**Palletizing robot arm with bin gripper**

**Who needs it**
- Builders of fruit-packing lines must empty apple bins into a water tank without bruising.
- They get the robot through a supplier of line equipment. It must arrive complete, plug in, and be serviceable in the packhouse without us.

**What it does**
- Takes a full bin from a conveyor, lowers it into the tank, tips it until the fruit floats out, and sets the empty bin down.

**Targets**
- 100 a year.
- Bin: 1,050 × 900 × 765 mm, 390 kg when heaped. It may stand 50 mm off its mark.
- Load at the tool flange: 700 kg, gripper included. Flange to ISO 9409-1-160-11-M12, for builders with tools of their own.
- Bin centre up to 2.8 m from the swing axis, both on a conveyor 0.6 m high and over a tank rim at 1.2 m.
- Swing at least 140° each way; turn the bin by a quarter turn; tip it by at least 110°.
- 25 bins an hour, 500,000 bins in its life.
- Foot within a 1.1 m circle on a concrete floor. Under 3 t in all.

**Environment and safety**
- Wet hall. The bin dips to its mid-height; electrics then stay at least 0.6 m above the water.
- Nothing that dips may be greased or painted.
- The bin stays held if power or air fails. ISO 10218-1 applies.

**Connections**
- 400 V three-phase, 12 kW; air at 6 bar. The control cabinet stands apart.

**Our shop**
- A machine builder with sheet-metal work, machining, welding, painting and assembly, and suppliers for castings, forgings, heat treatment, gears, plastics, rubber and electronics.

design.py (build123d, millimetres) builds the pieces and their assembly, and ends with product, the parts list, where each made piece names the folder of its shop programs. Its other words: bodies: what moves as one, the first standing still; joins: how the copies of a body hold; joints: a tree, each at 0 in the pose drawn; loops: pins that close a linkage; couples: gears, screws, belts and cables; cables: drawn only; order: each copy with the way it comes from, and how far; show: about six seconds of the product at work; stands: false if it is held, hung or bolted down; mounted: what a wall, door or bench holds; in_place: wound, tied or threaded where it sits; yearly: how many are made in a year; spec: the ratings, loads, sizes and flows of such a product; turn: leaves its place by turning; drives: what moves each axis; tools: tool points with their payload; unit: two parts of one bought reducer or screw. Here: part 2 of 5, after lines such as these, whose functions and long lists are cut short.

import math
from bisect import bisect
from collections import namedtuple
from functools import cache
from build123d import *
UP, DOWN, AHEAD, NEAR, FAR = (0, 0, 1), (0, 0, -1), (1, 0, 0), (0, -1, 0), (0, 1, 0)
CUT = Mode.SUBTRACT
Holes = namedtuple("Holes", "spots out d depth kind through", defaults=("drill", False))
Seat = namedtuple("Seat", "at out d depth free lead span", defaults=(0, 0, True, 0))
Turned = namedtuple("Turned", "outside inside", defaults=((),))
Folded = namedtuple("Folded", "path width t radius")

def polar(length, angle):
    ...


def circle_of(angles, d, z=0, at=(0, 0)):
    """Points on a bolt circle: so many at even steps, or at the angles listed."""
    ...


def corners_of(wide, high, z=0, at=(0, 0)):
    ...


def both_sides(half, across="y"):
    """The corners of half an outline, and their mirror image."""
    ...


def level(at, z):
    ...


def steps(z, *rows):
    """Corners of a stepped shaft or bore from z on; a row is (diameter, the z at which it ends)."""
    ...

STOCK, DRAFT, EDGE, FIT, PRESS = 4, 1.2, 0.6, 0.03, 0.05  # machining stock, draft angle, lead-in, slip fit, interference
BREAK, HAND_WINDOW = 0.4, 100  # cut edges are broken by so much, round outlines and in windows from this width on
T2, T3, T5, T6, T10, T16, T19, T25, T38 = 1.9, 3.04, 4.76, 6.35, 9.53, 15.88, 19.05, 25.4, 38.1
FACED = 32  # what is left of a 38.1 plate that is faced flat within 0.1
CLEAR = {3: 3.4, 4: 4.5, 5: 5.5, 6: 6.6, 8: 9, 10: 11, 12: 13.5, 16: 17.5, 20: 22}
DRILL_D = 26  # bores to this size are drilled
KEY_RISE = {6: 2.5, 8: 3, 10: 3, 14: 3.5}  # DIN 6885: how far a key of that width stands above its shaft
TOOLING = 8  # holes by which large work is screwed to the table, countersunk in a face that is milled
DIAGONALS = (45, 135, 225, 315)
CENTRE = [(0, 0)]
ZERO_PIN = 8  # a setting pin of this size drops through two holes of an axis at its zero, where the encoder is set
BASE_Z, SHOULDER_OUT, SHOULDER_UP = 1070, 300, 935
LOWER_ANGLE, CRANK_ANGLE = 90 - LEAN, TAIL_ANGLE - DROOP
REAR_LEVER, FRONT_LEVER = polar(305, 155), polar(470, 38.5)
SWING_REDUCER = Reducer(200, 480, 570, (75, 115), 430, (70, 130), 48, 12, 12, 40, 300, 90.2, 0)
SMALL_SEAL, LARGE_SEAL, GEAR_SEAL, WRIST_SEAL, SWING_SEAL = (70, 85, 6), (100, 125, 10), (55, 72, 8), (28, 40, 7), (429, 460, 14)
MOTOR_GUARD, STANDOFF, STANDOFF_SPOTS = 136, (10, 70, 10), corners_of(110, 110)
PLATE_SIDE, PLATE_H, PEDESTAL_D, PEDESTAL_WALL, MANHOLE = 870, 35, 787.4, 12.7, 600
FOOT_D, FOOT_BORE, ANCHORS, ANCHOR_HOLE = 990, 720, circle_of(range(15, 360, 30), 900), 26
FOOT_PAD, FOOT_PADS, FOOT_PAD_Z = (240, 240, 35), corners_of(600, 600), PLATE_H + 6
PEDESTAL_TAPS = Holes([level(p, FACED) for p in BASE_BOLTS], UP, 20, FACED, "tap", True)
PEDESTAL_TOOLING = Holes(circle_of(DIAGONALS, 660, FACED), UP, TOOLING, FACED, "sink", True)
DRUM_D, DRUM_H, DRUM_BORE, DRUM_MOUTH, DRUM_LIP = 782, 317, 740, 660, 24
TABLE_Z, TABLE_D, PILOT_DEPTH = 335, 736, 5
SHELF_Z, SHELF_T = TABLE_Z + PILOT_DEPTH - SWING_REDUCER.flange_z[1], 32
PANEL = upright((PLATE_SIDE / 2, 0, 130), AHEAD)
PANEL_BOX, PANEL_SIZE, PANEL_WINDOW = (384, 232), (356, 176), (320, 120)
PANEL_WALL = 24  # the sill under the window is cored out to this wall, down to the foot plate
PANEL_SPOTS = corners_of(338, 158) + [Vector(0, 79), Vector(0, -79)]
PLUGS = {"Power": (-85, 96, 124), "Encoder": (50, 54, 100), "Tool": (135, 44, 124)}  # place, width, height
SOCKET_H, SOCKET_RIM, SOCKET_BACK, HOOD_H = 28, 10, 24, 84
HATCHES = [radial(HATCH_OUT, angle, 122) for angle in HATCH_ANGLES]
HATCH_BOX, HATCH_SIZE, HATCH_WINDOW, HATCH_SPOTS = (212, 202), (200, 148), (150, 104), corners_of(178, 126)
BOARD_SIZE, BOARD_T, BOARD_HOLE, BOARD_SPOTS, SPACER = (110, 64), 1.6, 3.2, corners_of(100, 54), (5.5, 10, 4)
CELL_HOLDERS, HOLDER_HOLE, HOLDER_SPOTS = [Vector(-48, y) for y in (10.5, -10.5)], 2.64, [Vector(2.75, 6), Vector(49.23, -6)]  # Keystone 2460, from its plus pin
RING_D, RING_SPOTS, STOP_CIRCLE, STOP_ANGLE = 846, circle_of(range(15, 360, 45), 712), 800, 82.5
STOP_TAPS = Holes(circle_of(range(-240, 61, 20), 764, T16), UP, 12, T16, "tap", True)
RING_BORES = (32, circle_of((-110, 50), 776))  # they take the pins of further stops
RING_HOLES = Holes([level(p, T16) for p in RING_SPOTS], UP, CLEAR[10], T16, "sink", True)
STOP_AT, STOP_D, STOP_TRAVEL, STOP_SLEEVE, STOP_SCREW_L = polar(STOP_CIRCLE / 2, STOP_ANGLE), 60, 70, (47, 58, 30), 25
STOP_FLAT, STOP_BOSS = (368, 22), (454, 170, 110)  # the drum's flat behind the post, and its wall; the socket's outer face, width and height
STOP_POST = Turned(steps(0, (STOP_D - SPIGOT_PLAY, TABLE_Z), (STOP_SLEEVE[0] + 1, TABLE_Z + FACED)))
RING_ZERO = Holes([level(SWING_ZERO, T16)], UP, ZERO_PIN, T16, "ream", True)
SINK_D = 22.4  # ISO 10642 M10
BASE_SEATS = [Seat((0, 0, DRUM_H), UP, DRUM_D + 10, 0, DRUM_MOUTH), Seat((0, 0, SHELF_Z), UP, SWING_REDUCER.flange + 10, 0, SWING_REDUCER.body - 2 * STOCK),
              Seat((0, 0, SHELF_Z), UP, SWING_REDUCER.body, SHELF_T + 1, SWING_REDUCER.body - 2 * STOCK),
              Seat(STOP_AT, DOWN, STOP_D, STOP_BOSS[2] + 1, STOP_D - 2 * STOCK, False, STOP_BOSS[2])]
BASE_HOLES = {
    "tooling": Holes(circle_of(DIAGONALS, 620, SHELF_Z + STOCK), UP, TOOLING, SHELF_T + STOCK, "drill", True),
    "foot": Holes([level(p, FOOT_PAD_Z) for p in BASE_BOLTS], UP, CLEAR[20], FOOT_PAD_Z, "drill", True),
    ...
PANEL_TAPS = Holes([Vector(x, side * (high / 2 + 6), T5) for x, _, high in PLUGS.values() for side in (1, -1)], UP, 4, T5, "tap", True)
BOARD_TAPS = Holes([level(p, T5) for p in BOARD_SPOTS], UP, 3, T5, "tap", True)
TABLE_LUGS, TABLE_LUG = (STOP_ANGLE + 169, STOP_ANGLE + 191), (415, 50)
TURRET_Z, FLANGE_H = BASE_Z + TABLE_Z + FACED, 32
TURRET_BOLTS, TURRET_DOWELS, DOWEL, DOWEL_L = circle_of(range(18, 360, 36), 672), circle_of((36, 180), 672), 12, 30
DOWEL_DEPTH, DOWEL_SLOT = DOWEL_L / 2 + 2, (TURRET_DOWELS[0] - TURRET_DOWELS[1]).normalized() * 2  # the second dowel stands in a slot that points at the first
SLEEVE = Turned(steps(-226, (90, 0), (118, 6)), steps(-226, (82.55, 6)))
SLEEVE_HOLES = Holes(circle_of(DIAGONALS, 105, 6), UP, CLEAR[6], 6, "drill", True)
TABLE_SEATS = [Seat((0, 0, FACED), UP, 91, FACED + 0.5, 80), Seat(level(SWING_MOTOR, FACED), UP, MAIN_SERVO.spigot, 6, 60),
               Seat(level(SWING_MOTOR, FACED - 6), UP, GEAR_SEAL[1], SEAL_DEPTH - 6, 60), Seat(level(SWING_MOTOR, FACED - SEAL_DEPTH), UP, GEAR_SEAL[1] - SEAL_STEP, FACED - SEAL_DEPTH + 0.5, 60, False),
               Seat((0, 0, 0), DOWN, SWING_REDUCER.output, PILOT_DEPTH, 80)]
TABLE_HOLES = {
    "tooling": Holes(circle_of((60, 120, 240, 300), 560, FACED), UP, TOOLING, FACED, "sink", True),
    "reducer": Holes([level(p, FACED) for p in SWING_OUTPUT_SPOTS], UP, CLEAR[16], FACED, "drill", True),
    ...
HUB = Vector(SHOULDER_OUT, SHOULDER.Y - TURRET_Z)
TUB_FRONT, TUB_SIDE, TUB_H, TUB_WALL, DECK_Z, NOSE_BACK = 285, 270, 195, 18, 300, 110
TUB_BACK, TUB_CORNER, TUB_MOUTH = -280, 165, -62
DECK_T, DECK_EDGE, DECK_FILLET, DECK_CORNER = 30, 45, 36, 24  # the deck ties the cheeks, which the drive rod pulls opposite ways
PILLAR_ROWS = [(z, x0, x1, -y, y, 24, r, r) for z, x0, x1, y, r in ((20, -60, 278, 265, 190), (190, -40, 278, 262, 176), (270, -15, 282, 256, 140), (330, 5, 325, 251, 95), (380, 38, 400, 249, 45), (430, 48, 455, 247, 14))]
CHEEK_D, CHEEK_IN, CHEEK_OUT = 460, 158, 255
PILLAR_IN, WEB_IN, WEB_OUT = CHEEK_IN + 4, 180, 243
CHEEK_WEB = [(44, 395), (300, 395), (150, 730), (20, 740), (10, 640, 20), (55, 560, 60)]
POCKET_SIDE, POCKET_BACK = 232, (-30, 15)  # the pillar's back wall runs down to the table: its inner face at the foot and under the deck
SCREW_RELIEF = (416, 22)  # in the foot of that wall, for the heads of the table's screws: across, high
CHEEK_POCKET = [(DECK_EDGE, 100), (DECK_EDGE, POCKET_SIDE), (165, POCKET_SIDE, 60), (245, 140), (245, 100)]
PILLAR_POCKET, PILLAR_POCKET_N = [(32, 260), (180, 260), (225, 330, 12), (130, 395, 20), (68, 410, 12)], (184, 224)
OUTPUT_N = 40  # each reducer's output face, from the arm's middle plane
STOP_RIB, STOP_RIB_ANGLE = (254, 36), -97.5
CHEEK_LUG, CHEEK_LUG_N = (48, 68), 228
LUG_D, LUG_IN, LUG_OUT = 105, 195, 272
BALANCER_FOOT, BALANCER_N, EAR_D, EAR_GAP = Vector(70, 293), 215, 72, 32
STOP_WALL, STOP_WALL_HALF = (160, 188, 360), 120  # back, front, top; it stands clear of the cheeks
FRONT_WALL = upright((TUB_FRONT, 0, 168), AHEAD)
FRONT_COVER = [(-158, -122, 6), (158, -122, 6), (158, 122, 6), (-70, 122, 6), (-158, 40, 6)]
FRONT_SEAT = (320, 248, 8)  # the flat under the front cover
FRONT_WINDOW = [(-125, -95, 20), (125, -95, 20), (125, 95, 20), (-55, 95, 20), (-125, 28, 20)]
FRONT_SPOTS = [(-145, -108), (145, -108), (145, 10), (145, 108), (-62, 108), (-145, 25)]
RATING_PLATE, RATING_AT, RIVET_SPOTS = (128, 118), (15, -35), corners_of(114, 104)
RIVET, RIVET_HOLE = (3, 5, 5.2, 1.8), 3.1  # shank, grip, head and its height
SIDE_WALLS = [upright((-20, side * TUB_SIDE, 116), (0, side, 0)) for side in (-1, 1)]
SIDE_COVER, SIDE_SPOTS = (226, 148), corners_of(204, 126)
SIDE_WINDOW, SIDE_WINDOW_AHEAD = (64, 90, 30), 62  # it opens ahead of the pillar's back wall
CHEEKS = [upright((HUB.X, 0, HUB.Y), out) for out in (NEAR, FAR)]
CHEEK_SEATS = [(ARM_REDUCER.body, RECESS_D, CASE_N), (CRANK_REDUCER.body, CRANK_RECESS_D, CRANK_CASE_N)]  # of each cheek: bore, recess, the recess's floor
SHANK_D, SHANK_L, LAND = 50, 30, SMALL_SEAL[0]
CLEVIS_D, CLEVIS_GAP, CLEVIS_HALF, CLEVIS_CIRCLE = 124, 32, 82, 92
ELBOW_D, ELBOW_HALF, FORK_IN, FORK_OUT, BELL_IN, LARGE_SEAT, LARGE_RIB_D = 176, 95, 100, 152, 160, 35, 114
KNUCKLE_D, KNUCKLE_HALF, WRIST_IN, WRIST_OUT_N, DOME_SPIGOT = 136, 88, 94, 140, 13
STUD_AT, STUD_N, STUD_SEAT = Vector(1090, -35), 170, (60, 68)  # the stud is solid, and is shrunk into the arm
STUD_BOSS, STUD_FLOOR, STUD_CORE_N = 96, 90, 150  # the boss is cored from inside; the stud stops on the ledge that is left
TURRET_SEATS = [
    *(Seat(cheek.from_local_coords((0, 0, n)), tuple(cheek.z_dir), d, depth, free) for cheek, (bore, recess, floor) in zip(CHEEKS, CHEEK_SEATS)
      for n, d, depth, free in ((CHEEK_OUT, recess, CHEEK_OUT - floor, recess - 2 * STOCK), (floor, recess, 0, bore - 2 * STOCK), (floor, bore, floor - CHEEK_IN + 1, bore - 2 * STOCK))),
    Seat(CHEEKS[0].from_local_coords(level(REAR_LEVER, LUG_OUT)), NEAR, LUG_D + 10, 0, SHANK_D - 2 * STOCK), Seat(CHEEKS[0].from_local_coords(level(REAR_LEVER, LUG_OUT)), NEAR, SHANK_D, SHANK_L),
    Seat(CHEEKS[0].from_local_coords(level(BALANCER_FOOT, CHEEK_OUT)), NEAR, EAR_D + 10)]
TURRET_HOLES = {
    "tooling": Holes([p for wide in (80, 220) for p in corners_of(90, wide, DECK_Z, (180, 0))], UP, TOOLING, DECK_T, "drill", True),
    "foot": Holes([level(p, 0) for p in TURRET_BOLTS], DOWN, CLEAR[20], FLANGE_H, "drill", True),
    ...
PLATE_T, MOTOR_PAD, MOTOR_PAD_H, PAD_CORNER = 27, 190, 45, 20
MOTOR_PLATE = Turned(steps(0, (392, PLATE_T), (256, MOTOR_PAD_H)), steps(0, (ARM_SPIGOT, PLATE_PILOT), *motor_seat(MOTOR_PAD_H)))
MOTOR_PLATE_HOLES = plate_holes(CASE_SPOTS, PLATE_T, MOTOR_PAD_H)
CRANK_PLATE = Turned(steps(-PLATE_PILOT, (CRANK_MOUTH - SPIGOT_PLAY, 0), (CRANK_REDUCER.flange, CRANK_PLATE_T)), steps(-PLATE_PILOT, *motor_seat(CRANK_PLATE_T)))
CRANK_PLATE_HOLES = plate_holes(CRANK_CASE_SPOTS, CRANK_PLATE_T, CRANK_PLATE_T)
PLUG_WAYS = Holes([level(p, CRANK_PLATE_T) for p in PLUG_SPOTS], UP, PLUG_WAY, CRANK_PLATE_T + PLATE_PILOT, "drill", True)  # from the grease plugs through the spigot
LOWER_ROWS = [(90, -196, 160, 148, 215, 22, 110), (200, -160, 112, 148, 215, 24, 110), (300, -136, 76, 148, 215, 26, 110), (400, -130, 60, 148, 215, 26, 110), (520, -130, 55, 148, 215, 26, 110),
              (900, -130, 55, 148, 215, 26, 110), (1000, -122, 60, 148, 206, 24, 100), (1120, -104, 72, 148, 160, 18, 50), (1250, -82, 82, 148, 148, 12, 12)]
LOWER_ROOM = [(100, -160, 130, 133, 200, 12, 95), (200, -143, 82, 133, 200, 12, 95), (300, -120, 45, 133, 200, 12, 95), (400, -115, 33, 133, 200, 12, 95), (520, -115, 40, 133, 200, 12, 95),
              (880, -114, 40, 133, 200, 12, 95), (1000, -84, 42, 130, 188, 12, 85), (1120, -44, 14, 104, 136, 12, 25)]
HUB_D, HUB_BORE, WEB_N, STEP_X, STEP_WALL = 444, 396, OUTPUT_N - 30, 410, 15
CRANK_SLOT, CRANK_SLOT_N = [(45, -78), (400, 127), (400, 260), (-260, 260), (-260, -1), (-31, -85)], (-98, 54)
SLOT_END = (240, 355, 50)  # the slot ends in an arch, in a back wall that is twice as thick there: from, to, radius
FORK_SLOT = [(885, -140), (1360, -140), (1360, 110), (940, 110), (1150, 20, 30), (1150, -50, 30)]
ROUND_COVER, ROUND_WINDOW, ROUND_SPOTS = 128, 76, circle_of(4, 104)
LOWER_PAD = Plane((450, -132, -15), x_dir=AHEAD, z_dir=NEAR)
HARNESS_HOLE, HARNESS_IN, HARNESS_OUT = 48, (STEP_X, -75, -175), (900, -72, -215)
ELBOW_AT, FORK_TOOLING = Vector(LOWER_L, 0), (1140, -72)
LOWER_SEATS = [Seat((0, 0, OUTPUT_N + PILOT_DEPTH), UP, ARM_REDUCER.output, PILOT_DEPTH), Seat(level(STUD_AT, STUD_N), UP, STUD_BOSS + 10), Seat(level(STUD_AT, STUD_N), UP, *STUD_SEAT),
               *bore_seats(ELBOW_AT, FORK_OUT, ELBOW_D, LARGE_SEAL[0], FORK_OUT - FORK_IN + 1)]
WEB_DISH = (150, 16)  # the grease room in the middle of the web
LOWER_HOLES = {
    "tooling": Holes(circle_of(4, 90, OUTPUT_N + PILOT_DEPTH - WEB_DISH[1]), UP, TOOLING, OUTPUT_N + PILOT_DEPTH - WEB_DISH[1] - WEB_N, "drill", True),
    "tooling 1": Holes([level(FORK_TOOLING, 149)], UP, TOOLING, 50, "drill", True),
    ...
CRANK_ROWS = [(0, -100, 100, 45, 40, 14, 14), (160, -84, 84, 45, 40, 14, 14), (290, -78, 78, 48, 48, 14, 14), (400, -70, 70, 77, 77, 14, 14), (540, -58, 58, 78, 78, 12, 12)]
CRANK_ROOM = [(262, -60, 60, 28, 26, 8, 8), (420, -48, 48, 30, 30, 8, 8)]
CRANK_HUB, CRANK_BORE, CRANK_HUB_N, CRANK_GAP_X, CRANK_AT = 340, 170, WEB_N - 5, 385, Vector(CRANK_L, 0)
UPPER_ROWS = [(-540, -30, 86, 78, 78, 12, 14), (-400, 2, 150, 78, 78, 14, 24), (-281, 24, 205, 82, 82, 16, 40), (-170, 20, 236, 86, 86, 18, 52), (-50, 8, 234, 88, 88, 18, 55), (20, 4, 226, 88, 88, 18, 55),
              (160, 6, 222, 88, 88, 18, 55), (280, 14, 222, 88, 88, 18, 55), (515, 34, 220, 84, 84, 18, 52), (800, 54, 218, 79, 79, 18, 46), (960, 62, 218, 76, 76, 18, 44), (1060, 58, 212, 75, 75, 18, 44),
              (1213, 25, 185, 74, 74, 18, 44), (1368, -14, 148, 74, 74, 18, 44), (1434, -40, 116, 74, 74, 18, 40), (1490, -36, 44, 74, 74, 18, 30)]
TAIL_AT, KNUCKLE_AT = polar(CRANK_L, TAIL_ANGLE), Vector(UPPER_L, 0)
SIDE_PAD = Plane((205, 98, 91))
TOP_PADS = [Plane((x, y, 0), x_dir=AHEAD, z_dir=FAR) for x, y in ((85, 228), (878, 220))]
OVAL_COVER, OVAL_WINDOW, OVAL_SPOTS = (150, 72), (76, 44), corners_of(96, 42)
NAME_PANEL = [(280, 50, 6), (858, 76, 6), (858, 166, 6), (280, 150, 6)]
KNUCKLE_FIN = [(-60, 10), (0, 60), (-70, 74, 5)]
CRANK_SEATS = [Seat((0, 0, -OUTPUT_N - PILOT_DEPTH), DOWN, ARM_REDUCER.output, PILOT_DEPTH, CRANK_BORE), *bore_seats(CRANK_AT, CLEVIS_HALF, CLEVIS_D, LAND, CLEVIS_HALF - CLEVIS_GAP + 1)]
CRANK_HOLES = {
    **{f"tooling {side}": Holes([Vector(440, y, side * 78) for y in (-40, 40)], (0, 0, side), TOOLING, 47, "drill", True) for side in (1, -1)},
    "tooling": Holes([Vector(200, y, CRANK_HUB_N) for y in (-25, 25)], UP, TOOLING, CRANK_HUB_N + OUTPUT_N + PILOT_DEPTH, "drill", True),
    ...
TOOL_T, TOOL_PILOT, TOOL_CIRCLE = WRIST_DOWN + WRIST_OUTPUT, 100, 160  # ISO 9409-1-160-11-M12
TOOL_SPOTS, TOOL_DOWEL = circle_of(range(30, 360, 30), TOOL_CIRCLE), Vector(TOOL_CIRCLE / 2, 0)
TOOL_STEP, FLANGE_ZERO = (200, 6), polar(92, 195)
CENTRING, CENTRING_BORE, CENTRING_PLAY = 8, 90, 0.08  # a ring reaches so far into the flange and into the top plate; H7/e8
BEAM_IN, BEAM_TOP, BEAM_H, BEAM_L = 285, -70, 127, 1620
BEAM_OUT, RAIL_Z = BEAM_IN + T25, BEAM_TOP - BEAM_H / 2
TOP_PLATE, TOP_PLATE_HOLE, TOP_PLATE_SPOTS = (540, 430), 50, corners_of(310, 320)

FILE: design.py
TOP_PLATE_DRILLED = [Holes([level(p, T19) for p in TOOL_SPOTS], UP, CLEAR[12], T19, "drill", True), Holes([level(TOOL_DOWEL, T19)], UP, DOWEL, T19, "ream", True),
                     Holes([level(FLANGE_ZERO, T19)], UP, CLEAR[ZERO_PIN], T19, "drill", True), Holes(circle_of(DIAGONALS, 124, T19), UP, TOOLING, T19, "drill", True)]
TOP_PLATE_SEAT = Seat((0, 0, T19), UP, TOOL_PILOT, CENTRING, CENTRING_BORE)
POST_Y, POST_L = -50, 110
ARCH_YS = (-500, -TOP_PLATE[1] / 2 - T38, TOP_PLATE[1] / 2, 500 - T38)
ARCH = [(BEAM_OUT - 3, 0, 45), (BEAM_OUT - 3, BEAM_TOP), (BEAM_IN - 18, BEAM_TOP), (BEAM_IN - 18, -26, 26)]
# A web on each beam's inner face is welded all along to beam and top plate, and locks the middle arches' feet; clamping puts under 10 MPa on these seams.
WEB_X, WEB_LOW, WEB_STRIP = BEAM_IN - T19, -92, -62
WEB = [(ARCH_YS[2], -T19), (ARCH_YS[2], BEAM_TOP), (-ARCH_YS[1] + 0.3, BEAM_TOP), (-ARCH_YS[1] + 0.3, -30), (262, -30), (300, WEB_STRIP, 60), (ARCH_YS[3], WEB_STRIP), (ARCH_YS[3], WEB_LOW, 12)]
WEB_WINDOWS = [(84, 36, 17, (y, -48)) for y in (-156, 156)] + [(130, 36, 17, (0, -48))]
CROSS_Y, CROSS_PLATE_H = 105, 124  # the flange's screws are open from below, between the cross plates
CYLINDER_FLANGE, CYLINDER_SIDE, CYLINDER_L, CYLINDER_CAP, CYLINDER_BORE, CYLINDER_COLLAR = (175, 16), 112, 288, 48, 100, (55, 38)  # ISO 15552 with rear flange MF2
CYLINDER_SPOTS, PISTON_ROD, ROD_OUT, YOKE_OUT, ROD_THREAD, CLAMP_RANGE = corners_of(150, 75), 25, 96, 76, (20, 40), (-25, 125)
CYLINDER_Y = CROSS_Y + T25 + CYLINDER_FLANGE[1] + CYLINDER_L
YOKE_Y = CYLINDER_Y + YOKE_OUT
# The rod passes the yoke freely and pulls it by a floating coupling, which gives 4 mm sideways and 3 degrees; the racks find their place in wide holes before their nuts are tightened
COUPLING, COUPLING_BALL, COUPLING_SPOTS, YOKE_HOLE = (70, 27), (ROD_THREAD[0], 28, 44), corners_of(52, 52), 38
COUPLING_MID = ROD_OUT - YOKE_OUT - T19 + COUPLING_BALL[1] / 2
COUPLING_HOLES = Holes([level(p, T19) for p in COUPLING_SPOTS], UP, CLEAR[8], T19, "drill", True)
RACK_HOLE, RACK_WASHER = 18, (13, 37, 3)
# A rack from each leg meshes with one pinion, so that the legs move alike and the bin stays in the middle
RACK_D, RACK_L, RACK_TEETH_L, RACK_STUD, RACK_OFF = 25, 740, 340, (12, 34), 35
RACK_PINION, RACK_JOURNAL, RACK_BOX, RACK_FLANGE, RACK_BOX_X, RACK_SPOTS = (50, 25), (20, 38), (116, 100, 44), (80, 16), 170, corners_of(80, 60)
RACK_HOLES = Holes([Vector(RACK_BOX_X, 0, T25) + p for p in RACK_SPOTS], UP, CLEAR[8], T25, "drill", True)
RAIL, RAIL_WAIST, RAIL_L, RAIL_Y, RAIL_SPOTS = (23, 22), 16.6, 570, 465, [Vector(y, 0) for y in range(-270, 271, 60)]  # size 25
RAIL_GROOVE, GROOVE_L, GROOVE_DEPTH, GROOVE_CUTTER = RAIL[0] + 0.1, (BEAM_L + RAIL_L) / 2 - RAIL_Y + 2, 3, 50  # the grooves are cut in the welded frame, with a disc cutter
RAIL_X, WASHER, CLINCH_HOLE = BEAM_IN + GROOVE_DEPTH, (13, 24, 2.5), 8.7
BLOCK, BLOCK_FLANGE, BLOCK_GAP, BLOCK_SPOTS, BLOCK_YS = (84, 46, 36), (58, 70, 14), 5.5, corners_of(45, 57), (248, 566)
TRAY_Z, TRAY_SPOTS = -160, [Vector(y, -134) for y in (-720, -360, 0, 360, 720)]
TRAY = Folded([(BEAM_OUT + T3 / 2, -124), (BEAM_OUT + T3 / 2, TRAY_Z - T3 / 2), (404, TRAY_Z - T3 / 2), (404, -142)], 1580, T3, 3.2)
TRAY_HOLES = Holes([Vector(BEAM_OUT, p.Y, p.X) for p in TRAY_SPOTS], (-1, 0, 0), CLEAR[6], T3, "drill", True)
BOX_AT, BOX, BOX_WALL, BOX_SPOTS, LID_SPOTS = Vector(-160, -73), (158, 100, 92), 3, [Vector(x, -15) for x in (-102, 102)], corners_of(144, 86)
VALVE_AT, VALVE, VALVE_SPOTS, VALVE_XS = Vector(140, -75), (220, 90, 62), [Vector(x, -20) for x in (-100, 100)], (-60, -20, 20, 60)
BEAM_HOLES = [Holes([Vector(side * RAIL_Y, 0, GROOVE_DEPTH) + p for side in (-1, 1) for p in RAIL_SPOTS], DOWN, 6, 17, "tap"),
              Holes([Vector(p.X, p.Y - RAIL_Z, T25) for p in (*TRAY_SPOTS, *(BOX_AT + p for p in BOX_SPOTS), *(VALVE_AT + p for p in VALVE_SPOTS))], UP, 6, 16, "tap")]
SENSOR_AT, SENSOR, SENSOR_SPOTS = Vector(248, -42), (50, 50, 8), [Vector(x, 12) for x in (-17, 17)]
SENSOR_TAPS = Holes([level(SENSOR_AT + p, T25) for p in SENSOR_SPOTS], UP, 6, 16, "tap")
CYLINDER_TAPS = Holes([level(p, T25) for p in CYLINDER_SPOTS], UP, 12, T25, "tap", True)
TRACK_X, TRACK, TRACK_WALL, TRACK_PITCH, TRACK_RUN, TRACK_BEND, TRACK_END = 368, (56, 34), 2.5, 24, (250, 780), (812, 58), 615
TRACK_LOW = TRAY_Z + TRACK[1] / 2
TRACK_TOP = TRACK_LOW + 2 * TRACK_BEND[1]

# ---- Legs and cradles; y runs outward
LEG_HALF, LEG_IN, LEG_OUT, HOUSING_OUT = 245, 610, 720, 803
LEG_TOP, HOUSING_LOW, LEG_NECK, LEG_KNEE, LEG_LOW, TILT_Z, GEARMOTOR_Z = -71, -315, -410, -800, -1175, -1030, -201
SIDE_T, WALL_T, SKIN_T, CRADLE_T = T5, 2.28, 1.52, T5  # a leg's sides; its wall; its roof, back, sole and covers; the cradle's plate
LEG_ROOM = 2 * (LEG_HALF - SIDE_T)
LEG_ARM = BLOCK_YS[0] - BLOCK[0] / 2
LEG_SIDE = [(LEG_ARM, -196, 8), (LEG_IN, -230, 50), (LEG_IN, LEG_LOW), (LEG_OUT, LEG_LOW), (LEG_OUT, LEG_NECK, 30), (HOUSING_OUT, HOUSING_LOW), (HOUSING_OUT, LEG_TOP), (LEG_ARM, LEG_TOP, 8)]
# A seat under each carriage is milled to the gap that the welded leg leaves. The carriages line up on their rails, and are then screwed tight from inside the leg:
# four M8 hold 16 kN by friction, against the 7 kN of clamp and weight
BLOCK_SEAT_T = RAIL_X - BLOCK[2] - LEG_HALF
BLOCK_HOLES = Holes([Vector(y, RAIL_Z, SIDE_T) + p for y in BLOCK_YS for p in BLOCK_SPOTS], UP, CLEAR[8], SIDE_T, "drill", True)
LEG_WINDOW, LEG_WINDOW_Z = (420, 100, 12), -270
CHAIN_HATCH = (340, 260, 40)  # the chain is looked at and rinsed through it, behind the shroud panel
ROOF_IN, GLAND_AT, GLAND_D, CONDUIT_D = 585, Vector(160, 722), 34, 26
TINE, TINE_L = 8, 14  # on the cable chain's end link; the conduit is tied to it
TINE_OFF = (TINE + CONDUIT_D) / 2
HOUSING_H, HOUSING_Z = LEG_TOP - HOUSING_LOW, (LEG_TOP + HOUSING_LOW) / 2
END_SPOTS, END_WINDOW = corners_of(448, 190), [(190, -106), (228, -60), (228, 60), (190, 106)]
END_TAPS = Holes([level(p, T6) for p in END_SPOTS], UP, 6, T6, "tap", True)
YOKE_H, GEARMOTOR_PLATE_H, BAR_H, BAR_ZS, BAR_SPOTS = 110, 160, 18, (-822, -1166), [Vector(x, 0) for x in (-200, 200)]
LEG_BACK = Folded([(HOUSING_OUT - 3, HOUSING_LOW - 1), (LEG_OUT - SKIN_T / 2, LEG_NECK), (LEG_OUT - SKIN_T / 2, BAR_ZS[0] + BAR_H / 2)], LEG_ROOM, SKIN_T, 2)
# The clamp bends the leg most at its neck. There a rib spans the leg behind the back's fold, and two horns of the gearmotor's plate run down through it as flanges of the sides
NECK_RIB_Y, NECK_RIB_Z, NECK_WINDOW = (LEG_IN + WALL_T, LEG_OUT - SKIN_T), LEG_NECK - 1, (240, 56, 20)
HORN_W, HORN_TIP, HORN_TAPER_Z, HORN_END_Z, HORN_PLAY = 30, 6, -430, -560, 0.2
CHAIN_COVER_SPOTS = [(p.X, z) for z in BAR_ZS for p in BAR_SPOTS]
BAR_TAPS = Holes([level(p, T10) for p in BAR_SPOTS], UP, 6, T10, "tap", True)
GUARD = Folded([(LEG_OUT + 1.5 * SKIN_T, LEG_KNEE - 4), (LEG_OUT + 1.5 * SKIN_T, -950), (LEG_OUT + 38, -1022)], 2 * LEG_HALF, SKIN_T, 2)
GUARD_HOLES = Holes([Vector(LEG_OUT + 2 * SKIN_T, BAR_ZS[0], p.X) for p in BAR_SPOTS], AHEAD, CLEAR[6], SKIN_T, "drill", True)
SHROUD_Z, SHROUD_H, BAND = -600, 370, (22, 3)
SHROUD = Folded(both_sides([(-LEG_HALF - T2 / 2, LEG_IN - T2), (-LEG_HALF - T2 / 2, LEG_OUT + 3)], "x"), SHROUD_H, T2, 2)
SHROUD_SPOTS, LINING_SPOTS = [Vector(LEG_IN + 22, z) for z in (-145, 165)], corners_of(430, 290, 0, (0, SHROUD_Z))
SHROUD_HOLES = [Holes([Vector(side * (LEG_HALF + T2), p.X, p.Y) for p in SHROUD_SPOTS], (side, 0, 0), CLEAR[6], T2, "drill", True) for side in (1, -1)]
SHROUD_TAPS = Holes([Vector(0, SHROUD_Z, SIDE_T) + p for p in SHROUD_SPOTS], UP, 6, SIDE_T, "tap", True)
TRACK_ARM, TRACK_SPOTS = (200, 50), [Vector(x, 0) for x in (-36, 36)]
TRACK_ARM_X, TRACK_FOOT_Y = TRACK_X + 46 - TRACK_ARM[0] / 2, TRACK_END + 22
TRACK_TAPS = Holes([Vector(TRACK_X - TRACK_ARM_X, 0, T6) + p for p in TRACK_SPOTS], UP, 6, T6, "tap", True)
GEARMOTOR_Y, GEARMOTOR_PILOT, GEARMOTOR_SPOTS, GEARMOTOR_SHAFT = 702, 130, corners_of(116, 116), (30, 58, 8)
GEARBOX, GEARBOX_FLANGE, TILT_MOTOR = (110, 94), (140, 10), (80, 222)
GEARMOTOR_WINDOWS = [(130, 90, 20, (x, 0)) for x in (-158, 158)]  # they lighten its plate
GEARMOTOR_TAPS = Holes([level(p, T10) for p in GEARMOTOR_SPOTS], UP, 8, T10, "tap", True)
GEARMOTOR_PLUG, SPROCKET_HUB = (170, 62, GEARBOX[1] / 2 + 4), (70, -28, 8)
SPROCKET_TAP = Holes([Vector(SPROCKET_HUB[0] / 2, 0, -19)], AHEAD, 8, 17, "tap", True)
TENSIONER_AT, TENSIONER, SHOE_D, TENSIONER_SPOTS = Vector(-121.5, -62), (60, 28, 38), 30, [Vector(x, 0) for x in (-15, 15)]
TENSIONER_HOLES = Holes([level(TENSIONER_AT + p, T10) for p in TENSIONER_SPOTS], UP, CLEAR[6], T10, "drill", True)
SOLE_Y, DRAINS = (LEG_IN + WALL_T, LEG_OUT - T10), [(x, 0) for x in range(-200, 201, 50)]
CHAIN_Y, CHAIN_PITCH, ROLLER, CHAIN_INNER, CHAIN_OUTER, CHAIN_H, TEETH = 672, 25.4, 15.88, 17.02, 32, 21, (15, 30)  # ISO 606 16B-1, pulled with 4.9 kN at the rated torque
TOOTH_W, TOOTH_TIP, WHEEL_HOLES = 16, 3.5, (50, circle_of(6, 150))
BIN, BIN_RIM, BIN_FLOOR, BIN_FOOT, BIN_ANGLE, BIN_WIRE = (900, 1050), 396, -268, -370, (36, 4), 6
JAW, JAW_WALL, JAW_X, HOOK = 50.8, 2.1, 125, (56, 72)
JAW_LOW, JAW_HIGH = -BIN[0] / 2, 575  # the tipped bin lies on the lower hooks
JAW_L = JAW_HIGH - JAW_LOW
CRADLE_Y = BIN[1] / 2 + JAW
LEDGE, LEDGE_XS = (120, 84), (BIN_FLOOR - 12, BIN_RIM)  # they pass under the bin's floor and over its rim
CRADLE = [corner for end, side in ((JAW_HIGH - 40, 1), (JAW_LOW + 40, -1))
          for corner in [(LEDGE_XS[1] + 22, side * 70, 10), (155, side * 90, 40), (155, end, 20), (-155, end, 20), (-155, side * 90, 40), (LEDGE_XS[0] - 22, side * 70, 10)][::side]]
CRADLE_WINDOWS, RIB_H = [(180, 260, 20, (0, y)) for y in (-245, 245)], 46
TILT_ZERO = Vector(200, 45)  # with the bin upright
RIBS = {"Floor rib": (LEDGE_XS[0], -JAW_X - JAW / 2), "Middle rib": (JAW / 2 - JAW_X, JAW_X - JAW / 2), "Rim rib": (JAW_X + JAW / 2, LEDGE_XS[1])}
SHAFT_D, HUB_OD, HUB_Y, BUSH, SHAFT_END, SQUARE = 50, 80, (593, 655), (55, 30, 63, 2), 695, 40
TILT_HUB = Turned(steps(HUB_Y[0], (HUB_OD, HUB_Y[1])), steps(HUB_Y[0], (BUSH[0], HUB_Y[1])))
HUB_PLATE_Y, HUB_PLATE_H, HUB_RIB_Z = 647, 96, (HUB_OD + T3) / 2  # wall, two ribs and this plate make a box from side to side; the hub is welded to all four
STUB_SHAFT = Turned(steps(CRADLE_Y, (SHAFT_D - 0.3, CRADLE_Y + CRADLE_T), (HUB_OD, HUB_Y[0] - BUSH[3] - 0.1), (SHAFT_D - 0.05, SHAFT_END)))
STUB_SHAFT_TAP, SHAFT_WASHER = Holes([Vector(0, 0, SHAFT_END)], UP, 12, 30, "tap"), (13, 60, 5)
SHAFT_SQUARE, SQUARE_Y, WASHER_Y = SQUARE - 0.1, HUB_Y[1] + BUSH[3] + 0.4, SHAFT_END + 0.5  # the washer clamps the sprocket against the square's shoulder

# ---- Small sizes of bought parts
SCREW_HEADS = {3: (5.5, 2.5), 4: (7, 3), 5: (8.5, 4), 6: (10, 5), 8: (13, 6), 10: (16, 8), 12: (18, 10), 16: (24, 14), 20: (30, 17)}  # ISO 4762: head, key
SEAL_SECTION = [(0.2, 0), (1, 0), (1, 1), (0.75, 1), (0.75, 0.3), (0.4, 0.3), (0.4, 0.9), (0, 0.8), (0, 0.6), (0.2, 0.3)]  # in parts of the seal's height and width
CARRIER_GRIP, CRANK_GRIP, RAIL_GRIP, HOOD_GLAND, CYLINDER_PORT, VALVE_PORT, GEAR_WHEEL = 152, 170, 13, 78, 76, (-22, 70), (84, 35, 60)
LIP, BARB = 4, 0.8  # of a grommet
BOX_FLOOR, BOX_OUTLETS, OUTLET_BORES, OUTLET = 8, [(y, z) for y in (-20, 20) for z in (32, 54, 76)], (6, 5, 9, 5, 5, 9), (17, 12)
BOX_INLET, INLET_THREAD, INLET_PLUG = Plane((-10, BOX[1] / 2, 56), x_dir=AHEAD, z_dir=FAR), (32, 8), (38, 18, 30)  # M32 x 1.5; across, end of the socket, end of the plug's body
PLUG_OUTLET, PLUG_NECK = Pos(0, 0, INLET_PLUG[2]) * Rot(0, 45, 0), (30, 20)  # the plug's angled outlet; across, long
TRACK_FIXING = [Vector(x, TRACK_RUN[0] - 13) for x in (-18, 18)]
TRAY_NUTS = Holes([Vector(TRACK_X + p.X, TRAY_Z - T3, side * p.Y) for side in (1, -1) for p in TRACK_FIXING], NEAR, CLINCH_HOLE, T3, "drill", True)


# ---- Features that many pieces share
def outline(corners):
    """A sketch through corners (x, y) or (x, y, radius)."""
    points = [tuple(c)[:2] for c in corners]
    if sum(a[0] * b[1] - a[1] * b[0] for a, b in zip(points, points[1:] + points[:1])) < 0:
        points.reverse()
    with BuildSketch() as sketch:
        Polygon(*points, align=None)
        for x, y, radius in (c for c in corners if len(c) > 2):
            fillet(sketch.vertices().sort_by_distance((x, y, 0))[0], radius)
    return sketch.sketch


def oblong(wide, high, radius=0, at=(0, 0)):
    return outline([(p.X, p.Y, radius) if radius else (p.X, p.Y) for p in corners_of(wide, high, 0, at)])


def prism(sketch, z0, z1, plane=Plane.XY, mode=Mode.ADD):
    return extrude(plane.offset(z0) * sketch, amount=z1 - z0, dir=plane.z_dir, mode=mode)


def rounds(d, z0, z1, spots=((0, 0),), plane=Plane.XY, mode=Mode.ADD):
    with Locations(*[plane.location * Pos(level(p, (z0 + z1) / 2)) for p in spots]):
        Cylinder(d / 2, abs(z1 - z0), mode=mode)


def boss(d, z0, z1, at=(0, 0), parting=0, plane=Plane.XY, edge=3):
    """A cast boss with rounded edges, d across at the parting and drafted from there."""
    ends = [(d / 2 - abs(z - parting) * math.tan(math.radians(DRAFT)), z, edge) for z in (z0, z1)]
    waist = [(d / 2, parting)] if z0 < parting < z1 else []
    place = plane.location * Pos(level(at, 0))
    revolve(place * (Plane.XZ * outline([(0, z0), ends[0], *waist, ends[1], (0, z1)])), Axis.Z.located(place))


def even(rows, step):
    """Rows at even steps, on curves that pass through the given ones and never overshoot them."""
    xs = [row[0] for row in rows]
    rates = [[(v - u) / (b[0] - a[0]) for u, v in zip(a, b)] for a, b in zip(rows, rows[1:])]
    slopes = [rates[0], *([2 * p * q / (p + q) if p * q > 0 else 0 for p, q in zip(a, b)] for a, b in zip(rates, rates[1:])), rates[-1]]
    count = math.ceil((xs[-1] - xs[0]) / step) if len(rows) > 2 else 1
    for i in range(count + 1):
        x = xs[0] + (xs[-1] - xs[0]) * i / count
        k = min(bisect(xs, x), len(xs) - 1) - 1
        h = xs[k + 1] - xs[k]
        t = (x - xs[k]) / h
        yield [(1 + 2 * t) * (1 - t) ** 2 * a + t * (1 - t) ** 2 * h * p + t * t * (3 - 2 * t) * b + t * t * (t - 1) * h * q for a, b, p, q in zip(rows[k], rows[k + 1], slopes[k], slopes[k + 1])]


def limb(rows, step=90):
    """A link's body, lofted along x and drafted from its middle plane."""
    lean = math.tan(math.radians(DRAFT))
    with BuildPart() as body:
        loft([Plane.YZ.offset(x) * outline([(y0, 0), (y0 + lean * far, -far, r0), (y1 - lean * far, -far, r1), (y1, 0), (y1 - lean * near, near, r1), (y0 + lean * near, near, r0)])
              for x, y0, y1, near, far, r0, r1 in even(rows, step)], ruled=len(rows) == 2)
    return body.part


def column(rows, step=36):
    """The wrist's body, lofted along z."""
    with BuildPart() as body:
        loft([Plane.XY.offset(z) * outline([(x0, y0, back), (x1, y0, near), (x1, y1, far), (x0, y1, back)]) for z, x0, x1, y0, y1, back, near, far in even(rows, step)], ruled=len(rows) == 2)
    return body.part


def drill(*patterns):
    mouths = [(holes, Plane(p, z_dir=holes.out)) for holes in patterns for p in holes.spots]
    if mouths:
        add([Solid.make_cylinder(holes.d / 2, holes.depth + 1, mouth.offset(-holes.depth)) for holes, mouth in mouths], mode=CUT)
    if sunk := [mouth.location for holes, mouth in mouths if holes.kind == "sink"]:
        with Locations(*sunk):
            Cone(0, SINK_D / 2, SINK_D / 2, align=(Align.CENTER, Align.CENTER, Align.MAX), mode=CUT)


def mill(seats):
    add([Solid.make_cylinder(seat.d / 2, seat.depth + STOCK + 1, Plane(seat.at, z_dir=seat.out).offset(-seat.depth)) for seat in seats], mode=CUT)
    add([Solid.make_cone(seat.d / 2 - EDGE, seat.d / 2 + 2 * EDGE, 3 * EDGE, Plane(seat.at, z_dir=seat.out).offset(-2 * EDGE)) for seat in seats if seat.depth and seat.lead], mode=CUT)


def rims(piece, z, window=math.inf):
    """The outlines of a piece's level faces at z, and their windows from that mean width on."""
    faces = piece.faces().filter_by(GeomType.PLANE).filter_by(Axis.Z).filter_by(lambda face: abs(face.center().Z - z) < 0.01)
    return [wire for face in faces for wire in (face.outer_wire(), *face.inner_wires().filter_by(lambda inner: inner.length >= math.pi * window))]

def break_edges(wires):
    chamfer([edge for wire in wires for edge in wire.edges()], BREAK)


def boss_rims(piece, seats):
    """The outlines of a link's faced bosses."""
    return [ShapeList(rims(piece, seat.at.Z)).sort_by_distance(seat.at)[0] for seat in seats if not seat.depth]


def machined(body, room, seats, holes, broken=False):
    """A casting less its cores, with its seats milled and its holes drilled."""
    with BuildPart() as piece:
        add(body)
        add(room, mode=CUT)
        mill(seats)
        drill(*holes.values())
        if broken:
            break_edges(boss_rims(piece, seats))
    return piece.part


def half_section(shape):
    """The outside and inside corners (radius, z) of a turned piece, with a lead-in chamfer on each sharp edge."""
    sides = []
    for corners, way in ((shape.outside, 1), (shape.inside, -1)):
        points = [Vector(c[0] / 2, c[1]) for c in corners]
        drilled = way < 0 and all(c[0] <= DRILL_D for c in corners)
        if points:
            blind = way < 0 and corners[-1][1] < shape.outside[-1][1]
            points = [points[0] - Vector(2 * way, 0), *points, points[-1] - Vector(2 if blind else 2 * way, 0)]
        side = []
        for corner, before, at, after in zip(corners, points, points[1:], points[2:]):
            if len(corner) == 2 and not drilled and way * (at - before).cross(after - at).Z > 0 and min((at - before).length, (after - at).length) > 2.5 * EDGE:
                side += [tuple(at + (p - at).normalized() * EDGE)[:2] for p in (before, after)]
            else:
                side.append((at.X, at.Y, *corner[2:]))
        sides.append(side)
    return sides


def turned(shape, *holes):
    outside, inside = half_section(shape)
    top, bottom = outside[-1][1], outside[0][1]
    middle = [(0, top), (0, bottom)] if not inside else [(0, top), (0, inside[-1][1])] if inside[-1][1] < top else []
    with BuildPart() as piece:
        revolve(Plane.XZ * outline([*outside, *middle, *reversed(inside)]), Axis.Z)
        drill(*holes)
    return piece.part


def plate(sketch, t, cut=(), drilled=(), broken=False):
    """A flat piece; cut lists (diameter, spots) of the holes that are cut with its outline."""
    with BuildPart() as piece:
        prism(sketch, 0, t)
        for d, spots in cut:
            rounds(d, 0, t, spots, mode=CUT)
        if broken:
            break_edges(rims(piece, 0, HAND_WINDOW) + rims(piece, t, HAND_WINDOW))
        drill(*drilled)
    return piece.part


def folded(sheet, *holes):
    points = [Vector(p) for p in sheet.path]
    ways = [(b - a).normalized() for a, b in zip(points, points[1:])]
    sides = []
    for hand in (1, -1):
        side = []
        for at, a, b in zip(points, [ways[0], *ways], [*ways, ways[-1]]):
            p, turn = at + (a + b).rotate(Axis.Z, 90) * (hand * sheet.t / 2 / (1 + a.dot(b))), hand * a.cross(b).Z
            side.append((p.X, p.Y) if abs(turn) < 1e-9 else (p.X, p.Y, sheet.radius + sheet.t * (turn < 0)))
        sides.append(side)
    with BuildPart() as piece:
        prism(outline(sides[0] + sides[1][::-1]), -sheet.width / 2, sheet.width / 2)
        drill(*holes)
    return piece.part


def ring(bore, outer, width):
    with BuildPart() as piece:
        rounds(outer, 0, width)
        rounds(bore, 0, width, mode=CUT)
    return piece.part


def disc(d):
    with BuildSketch() as sketch:
        Circle(d / 2)
    return sketch.sketch


def belt(r0, r1, span):
    """What a band encloses that lies round two circles, the second at span along y."""
    lean = math.degrees(math.asin((r0 - r1) / span))
    a, b = polar(r0, lean), Vector(0, span) + polar(r1, lean)
    with BuildSketch() as sketch:
        with BuildLine():
            Line(a, b)
            ThreePointArc(b, (0, span + r1), (-b.X, b.Y))
            Line((-b.X, b.Y), (-a.X, a.Y))
            ThreePointArc((-a.X, a.Y), (0, -r0), a)
        make_face()
    return sketch.sketch


def keyed(d, key, play=0):
    """The section of a shaft with its key."""
    with BuildSketch() as sketch:
        Circle(d / 2)
        Rectangle(d / 2 + KEY_RISE[key] + play, key, align=(Align.MIN, Align.CENTER))
    return sketch.sketch


# ---- Pedestal and base
def make_pedestal_foot():
    return plate(disc(FOOT_D), T19, [(FOOT_BORE, CENTRE), (ANCHOR_HOLE, ANCHORS)], broken=True)


def make_pedestal_tube():
    return ring(PEDESTAL_D - 2 * PEDESTAL_WALL, PEDESTAL_D, BASE_Z - T19 - FACED)


def make_pedestal_top():
    return plate(oblong(PLATE_SIDE, PLATE_SIDE, 20), FACED, [(MANHOLE, CENTRE)], [PEDESTAL_TAPS, PEDESTAL_TOOLING], broken=True)


def beyond_stop(flat):
    """What a flat on the stop post's side takes off the drum."""
    return Rot(0, 0, STOP_ANGLE) * outline(both_sides([(flat, DRUM_D / 4), (STOP_CIRCLE / 2, DRUM_D / 4)]))


def base_plans():
    """The outlines of the foot plate and of the stop post's socket."""
    return oblong(PLATE_SIDE + 2, PLATE_SIDE + 2, 24), Rot(0, 0, STOP_ANGLE) * outline(both_sides([(DRUM_MOUTH / 2, STOP_BOSS[1] / 2), (STOP_BOSS[0], STOP_BOSS[1] / 2, 40)]))


def base_body():
    foot, socket = base_plans()
    with BuildPart() as body:
        extrude(Plane.XY.offset(-STOCK) * foot, PLATE_H + STOCK, taper=DRAFT)
        boss(DRUM_D, 0, DRUM_H + STOCK)
        fillet(body.edges().filter_by(GeomType.CIRCLE).filter_by(lambda e: abs(e.center().Z - PLATE_H) < 0.01 and e.radius > DRUM_BORE / 2), 8)
        for at in FOOT_PADS:
            extrude(Plane.XY.offset(PLATE_H) * oblong(*FOOT_PAD, at), FOOT_PAD_Z - PLATE_H, taper=10)
        for wall, (wide, high) in ((PANEL, PANEL_BOX), (HATCHES[0], HATCH_BOX), (HATCHES[1], HATCH_BOX)):
            low, top = PLATE_H / 2 - wall.origin.Z, high - wall.origin.Z
            prism(outline(both_sides([(wide / 2, low), (wide / 2, top, 12)], "x")), -wide / 3, 0, wall)
        extrude(Plane.XY.offset(STOP_BOSS[2]) * beyond_stop(STOP_FLAT[0]), DRUM_H, taper=-DRAFT, mode=CUT)
        extrude(Plane.XY.offset(-STOCK) * socket, STOP_BOSS[2] + STOCK, taper=DRAFT)
    return body.part


def base_room():
    bore, mouth, shelf = DRUM_BORE / 2, DRUM_MOUTH / 2, SWING_REDUCER.body / 2 - STOCK
    with BuildPart() as room:
        revolve(Plane.XZ * outline([(0, -2 * STOCK), (bore, -2 * STOCK), (bore, SHELF_Z - SHELF_T, 8), (shelf, SHELF_Z - SHELF_T), (shelf, SHELF_Z + STOCK), (bore, SHELF_Z + STOCK, 8),
                                    (bore, DRUM_H - DRUM_LIP, 6), (mouth, DRUM_H - DRUM_LIP), (mouth, DRUM_H + 2 * STOCK), (0, DRUM_H + 2 * STOCK)]), Axis.Z)
        prism(beyond_stop(STOP_FLAT[0] - STOP_FLAT[1]), -STOCK, DRUM_H, mode=CUT)
        rounds(STOP_D - 2 * STOCK, -2 * STOCK, STOP_BOSS[2] + STOCK, [STOP_AT])
        for wall, window in ((PANEL, PANEL_WINDOW), (HATCHES[0], HATCH_WINDOW), (HATCHES[1], HATCH_WINDOW)):
            prism(oblong(*window, 12), -window[0] / 2, STOCK, wall)
        prism(outline(both_sides([(PANEL_WINDOW[0] / 2, PLATE_H - STOCK - PANEL.origin.Z, 12), (PANEL_WINDOW[0] / 2, 0)], "x")), -PANEL_WINDOW[0] / 2, -PANEL_WALL, PANEL)
    return room.part


def make_base():
    with BuildPart() as burr:
        rounds(2 * PLATE_SIDE, 0, BREAK)
        for plan in base_plans():
            extrude(Plane.XY.offset(BREAK) * plan, -BREAK, taper=45, mode=CUT)
    with BuildPart() as base:
        add(machined(base_body(), base_room(), BASE_SEATS, BASE_HOLES))
        split(bisect_by=Plane.XY)
        break_edges(rims(base, 0, HAND_WINDOW)[1:] + rims(base, DRUM_H, HAND_WINDOW))
        add(burr.part, mode=CUT)
    return base.part


def make_connector_plate():
    with BuildSketch() as sketch:
        RectangleRounded(*PANEL_SIZE, 6)
        for x, wide, high in PLUGS.values():
            with Locations((x, 0)):
                RectangleRounded(wide - SOCKET_RIM, high - SOCKET_RIM, 3, mode=CUT)
    return plate(sketch.sketch, T5, [(CLEAR[6], PANEL_SPOTS)], [PANEL_TAPS])


def make_base_cover():
    return plate(oblong(*HATCH_SIZE, 6), T5, [(CLEAR[6], HATCH_SPOTS)], [BOARD_TAPS])


def make_battery_board():
    return plate(oblong(*BOARD_SIZE), BOARD_T, [(BOARD_HOLE, BOARD_SPOTS), (HOLDER_HOLE, [at + p for at in CELL_HOLDERS for p in HOLDER_SPOTS])])


def make_stop_ring():
    with BuildSketch() as sketch:
        Circle(RING_D / 2)
        add(Rot(0, 0, STOP_ANGLE) * oblong(2 * STOP_D, 2 * STOP_TRAVEL + STOP_D, STOP_D / 2, (STOP_FLAT[0] + STOP_D, 0)), mode=CUT)
    return plate(sketch.sketch, T16, [(DRUM_MOUTH, CENTRE), RING_BORES], [STOP_TAPS, RING_HOLES, RING_ZERO], broken=True)


def make_stop_post():
    return turned(STOP_POST)


# ---- Turret
def table_outline():
    with BuildSketch() as sketch:
        Circle(TABLE_D / 2)
        for angle in TABLE_LUGS:
            add(Rot(0, 0, angle) * oblong(*TABLE_LUG, 4, (TABLE_LUG[0] / 2, 0)))
    return sketch.sketch


def make_swing_table():
    with BuildPart() as table:
        prism(table_outline(), 0, FACED)
        mill(TABLE_SEATS)
        drill(*TABLE_HOLES.values())
        with BuildSketch(Plane.XY.offset(FACED)):
            SlotCenterPoint(TURRET_DOWELS[1], TURRET_DOWELS[1] + DOWEL_SLOT, DOWEL + FIT)
        extrude(amount=-DOWEL_DEPTH, mode=CUT)
    return table.part


def make_cable_sleeve():
    return turned(SLEEVE, SLEEVE_HOLES)


def tub_plan(front, wall=0):
    return outline(both_sides([(front, TUB_SIDE - 4 - wall, 12), (TUB_BACK + wall, TUB_SIDE - 4 - wall, TUB_CORNER - wall)]))


def turret_body():
    foot = HUB + BALANCER_FOOT
    ear = Pos(foot) * Rot(0, 0, math.degrees(math.atan2(BALANCER_FOOT.Y, BALANCER_FOOT.X)))
    lug = Pos(HUB) * Rot(0, 0, LOWER_ANGLE + STOP_RIB_ANGLE) * oblong(*CHEEK_LUG, 10, (CHEEK_D / 2, 0))
    with BuildPart() as pillar:
        add(column(PILLAR_ROWS, 50))
        prism(outline(both_sides([(PILLAR_IN, DECK_Z, DECK_FILLET), (PILLAR_IN, HUB.Y)], "x")), TUB_BACK, TABLE_D, Plane.YZ, CUT)
        prism(outline(both_sides([(TUB_FRONT, PILLAR_IN, DECK_FILLET), (TABLE_D, PILLAR_IN)])), 0, HUB.Y, mode=CUT)
        extrude(FRONT_WALL * oblong(*FRONT_SEAT), 2 * T3, taper=-45, mode=CUT)
    with BuildPart() as body:
        boss(TABLE_D, -STOCK, FLANGE_H, parting=-STOCK)
        prism(tub_plan(NOSE_BACK - 20), FLANGE_H, TUB_H)
        for wall in SIDE_WALLS:
            prism(oblong(SIDE_COVER[0] + 8, SIDE_COVER[1] + 6, 8), -TUB_WALL, 0, wall)
        prism(outline(both_sides([(NOSE_BACK, CHEEK_IN + 16), (TUB_FRONT, CHEEK_IN + 16, 14)])), FLANGE_H, DECK_Z)
        prism(outline([(STOP_WALL[0], DECK_Z), (STOP_WALL[1], DECK_Z), (*STOP_WALL[1:], 2), (STOP_WALL[0], STOP_WALL[2], 12)]), -STOP_WALL_HALF, STOP_WALL_HALF, Plane.XZ)
        for side in (1, -1):
            prism(outline(CHEEK_WEB), *sorted((side * WEB_IN, side * WEB_OUT)), Plane.XZ)
            boss(CHEEK_D, *sorted((side * CHEEK_IN, side * CHEEK_OUT)), HUB, side * CHEEK_IN, Plane.XZ, 8)
            prism(lug, *sorted((side * (CHEEK_IN + 2), side * CHEEK_LUG_N)), Plane.XZ)
        boss(LUG_D, LUG_IN, LUG_OUT + STOCK, HUB + REAR_LEVER, LUG_IN, Plane.XZ)
        prism(ear * oblong(24, 1.4 * EAR_D, 5, (-EAR_D - 2, 0)), CHEEK_IN + 10, CHEEK_OUT - 2, Plane.XZ)
        for n0, n1 in ((CHEEK_IN + 14, BALANCER_N - EAR_GAP / 2), (BALANCER_N + EAR_GAP / 2, CHEEK_OUT - 3)):
            prism(ear * outline(both_sides([(-EAR_D, EAR_D / 2), (EAR_D / 2, EAR_D / 2, EAR_D / 2 - 1)])), n0, n1, Plane.XZ)
        boss(EAR_D - 6, BALANCER_N + EAR_GAP, CHEEK_OUT + STOCK, foot, CHEEK_IN, Plane.XZ)
        add(pillar.part)
    return body.part


def turret_room():
    foot = Vector(POCKET_BACK[0], 0, -2 * STOCK)
    rise = Vector(POCKET_BACK[1], 0, DECK_Z - DECK_T) - foot
    with BuildPart() as room:
        extrude(Pos(foot) * oblong(NOSE_BACK, 2 * POCKET_SIDE, 16, (NOSE_BACK / 2, 0)), rise.length, dir=rise)
        prism(tub_plan(TUB_MOUTH, TUB_WALL + 2), -2 * STOCK, TUB_H + 1)
        rounds(SCREW_RELIEF[0], -2 * STOCK, SCREW_RELIEF[1])
        prism(outline(both_sides([(2 * TUB_MOUTH, CHEEK_IN - 8), (TUB_FRONT - TUB_WALL, CHEEK_IN - 8, 24)])), -2 * STOCK, DECK_Z - DECK_T)
        prism(outline(both_sides([(2 * TUB_MOUTH, PILLAR_IN), (DECK_EDGE, PILLAR_IN, DECK_CORNER)])), 0, DECK_Z + DECK_FILLET + 1)
        rounds(SHANK_D - 2 * STOCK, LUG_OUT - SHANK_L + STOCK, LUG_OUT + 2 * STOCK, [REAR_LEVER], CHEEKS[0])
        prism(outline(FRONT_WINDOW), -2 * TUB_WALL, STOCK, FRONT_WALL)
        for wall, cheek, (bore, recess, floor), side in zip(SIDE_WALLS, CHEEKS, CHEEK_SEATS, (1, -1)):
            prism(oblong(*SIDE_WINDOW, (side * SIDE_WINDOW_AHEAD, 0)), -3 * TUB_WALL, STOCK, wall)
            prism(outline([(x, side * y, *r) for x, y, *r in CHEEK_POCKET]), -2 * STOCK, DECK_Z - DECK_T)
            prism(outline(PILLAR_POCKET), *sorted(side * n for n in PILLAR_POCKET_N), Plane.XZ)
            rounds(bore - 2 * STOCK, CHEEK_IN - 1, CHEEK_OUT, plane=cheek)
            rounds(recess - 2 * STOCK, floor + STOCK, CHEEK_OUT + 1, plane=cheek)
    return room.part


def make_turret():
    with BuildPart() as turret:
        add(machined(turret_body(), turret_room(), TURRET_SEATS, TURRET_HOLES))
        split(bisect_by=Plane.XY)
    return turret.part


def make_front_cover():
    return plate(outline(FRONT_COVER), T3, [(CLEAR[6], FRONT_SPOTS), (RIVET_HOLE, [p + RATING_AT for p in RIVET_SPOTS])])


def make_rating_plate():
    return plate(oblong(*RATING_PLATE, 4), T2, [(RIVET_HOLE, RIVET_SPOTS)])


def make_side_cover():
    return plate(oblong(*SIDE_COVER, 6), T3, [(CLEAR[6], SIDE_SPOTS)])


def make_motor_plate():
    with BuildPart() as piece:
        add(turned(MOTOR_PLATE, *MOTOR_PLATE_HOLES))
        prism(disc(CHEEK_D) - oblong(MOTOR_PAD, MOTOR_PAD, PAD_CORNER), PLATE_T, MOTOR_PAD_H, mode=CUT)
    return piece.part


def make_crank_motor_plate():
    return turned(CRANK_PLATE, PLUG_WAYS, *CRANK_PLATE_HOLES)


def make_motor_guard():
    return plate(oblong(MOTOR_GUARD, MOTOR_GUARD, 8), T3, [(CLEAR[6], STANDOFF_SPOTS)])


# ---- Links
@cache
def lower_arm_body():
    with BuildPart() as body:
        add(limb(LOWER_ROWS, 40))
        prism(outline([(0, 4 - FORK_OUT), (STEP_X, 4 - FORK_OUT, 3), (STEP_X + 3, -260), (0, -260)]), -HUB_D, HUB_D, Plane.XZ, CUT)
        boss(HUB_D, -FORK_OUT, FORK_OUT)
        for way in (UP, DOWN):
            extrude(Rot(0, 0, STOP_RIB_ANGLE) * oblong(60, STOP_RIB[1] + 4, 8, (STOP_RIB[0] - 30, 0)), FORK_OUT - 4, dir=way, taper=DRAFT)
        boss(ELBOW_D, -FORK_OUT - STOCK, FORK_OUT + STOCK, ELBOW_AT)
        boss(STUD_BOSS, FORK_IN, STUD_N + STOCK, STUD_AT, FORK_IN)
        rounds(ROUND_COVER + 4, -12, 0, plane=LOWER_PAD)
        prism(oblong(196, HARNESS_HOLE + 20, 24), -2, 8, Plane(HARNESS_OUT))
    return body.part


@cache
def lower_arm_room():
    (start, end, radius), (far, near) = SLOT_END, CRANK_SLOT_N
    with BuildPart() as room:
        add(limb(LOWER_ROOM))
        rounds(STUD_BOSS, STUD_FLOOR, STUD_N, [STUD_AT], mode=CUT)
        rounds(STUD_SEAT[0] - 2 * STOCK, STUD_FLOOR, STUD_CORE_N, [STUD_AT])
        prism(outline([(0, 4 + STEP_WALL - FORK_OUT), (STEP_X + STEP_WALL, 4 + STEP_WALL - FORK_OUT), (STEP_X + STEP_WALL, -260), (0, -260)]), -HUB_D, HUB_D, Plane.XZ, CUT)
        rounds(HUB_D, WEB_N - 4, FORK_OUT, mode=CUT)
        rounds(HUB_D, -FORK_OUT, CRANK_SLOT_N[0] - 2, mode=CUT)
        prism(outline(CRANK_SLOT), *CRANK_SLOT_N)
        prism(outline([(start, far), (end, far, radius), (end, near, radius), (start, near)]), -HUB_D / 2, 0, Plane.XZ)
        rounds(HUB_D + 2, WEB_N, FORK_OUT, mode=CUT)
        rounds(HUB_BORE, -FORK_OUT - STOCK, WEB_N)
        rounds(HUB_BORE, OUTPUT_N + PILOT_DEPTH, FORK_OUT + STOCK)
        rounds(WEB_DISH[0], OUTPUT_N + PILOT_DEPTH - WEB_DISH[1], FORK_OUT)
        prism(outline(FORK_SLOT), -FORK_IN, FORK_IN)
        rounds(LARGE_SEAL[0] - 2 * STOCK, -FORK_OUT - 2 * STOCK, FORK_OUT + 2 * STOCK, [ELBOW_AT])
        rounds(ROUND_WINDOW, -30, STOCK, plane=LOWER_PAD)
        rounds(HARNESS_HOLE, -STOCK, 2 * STEP_WALL, plane=Plane(HARNESS_IN, z_dir=AHEAD))
        prism(oblong(130, HARNESS_HOLE, 20), -STOCK, 2 * STEP_WALL, Plane(HARNESS_OUT))
    return room.part


def make_lower_arm():
    return machined(lower_arm_body(), lower_arm_room(), LOWER_SEATS, LOWER_HOLES)


def crank_body():
    with BuildPart() as body:
        add(limb(CRANK_ROWS, 30))
        boss(CRANK_HUB, -OUTPUT_N - PILOT_DEPTH, WEB_N)
        extrude(Plane.XY.offset(CRANK_HUB_N) * disc(HUB_D + 10), CLEVIS_HALF, taper=-30, mode=CUT)  # room for the lower arm's web
        boss(CLEVIS_D, -CLEVIS_HALF - STOCK, CLEVIS_HALF + STOCK, CRANK_AT)
    return body.part


def clevis_room(at, x):
    """The gap of a fork, from its root at x, and the cored hole for its pin."""
    tip = at.X + math.copysign(CLEVIS_D / 2 + 10, at.X)
    with BuildPart() as room:
        prism(outline(both_sides([(x, CLEVIS_GAP, 10), (tip, CLEVIS_GAP)])), -at.Y - 130, -at.Y + 90, Plane.XZ)
        rounds(LAND - 2 * STOCK, -CLEVIS_HALF - 2 * STOCK, CLEVIS_HALF + 2 * STOCK, [at])
    return room.part


def crank_room():
    with BuildPart() as room:
        add(limb(CRANK_ROOM))
        add(clevis_room(CRANK_AT, CRANK_GAP_X))
        rounds(CRANK_BORE, -OUTPUT_N - PILOT_DEPTH - STOCK, WEB_N)
    return room.part


def make_drive_crank():
    return machined(crank_body(), crank_room(), CRANK_SEATS, CRANK_HOLES)


@cache
def upper_arm_body():
    with BuildPart() as body:
        add(limb(UPPER_ROWS, 70))
        boss(ELBOW_D, -ELBOW_HALF - STOCK, ELBOW_HALF + STOCK)
        boss(CLEVIS_D, -CLEVIS_HALF - STOCK, CLEVIS_HALF + STOCK, TAIL_AT)
        boss(KNUCKLE_D, -KNUCKLE_HALF - STOCK, KNUCKLE_HALF + STOCK, KNUCKLE_AT)
        boss(ROUND_COVER + 10, -14, 0, parting=-14, plane=SIDE_PAD, edge=2)
        for pad in TOP_PADS:
            prism(oblong(OVAL_COVER[0] + 4, OVAL_COVER[1] + 4, 34), -14, 0, pad)
        panel = extrude(Pos(0, 0, 86) * Rot(0, 1, 0) * outline(NAME_PANEL), 10, taper=10)
        fin = extrude(Pos(level(KNUCKLE_AT, 60)) * outline(KNUCKLE_FIN), 24, taper=3)
        for rise in (panel, fin):
            mirror(rise, Plane.XY)
    return body.part
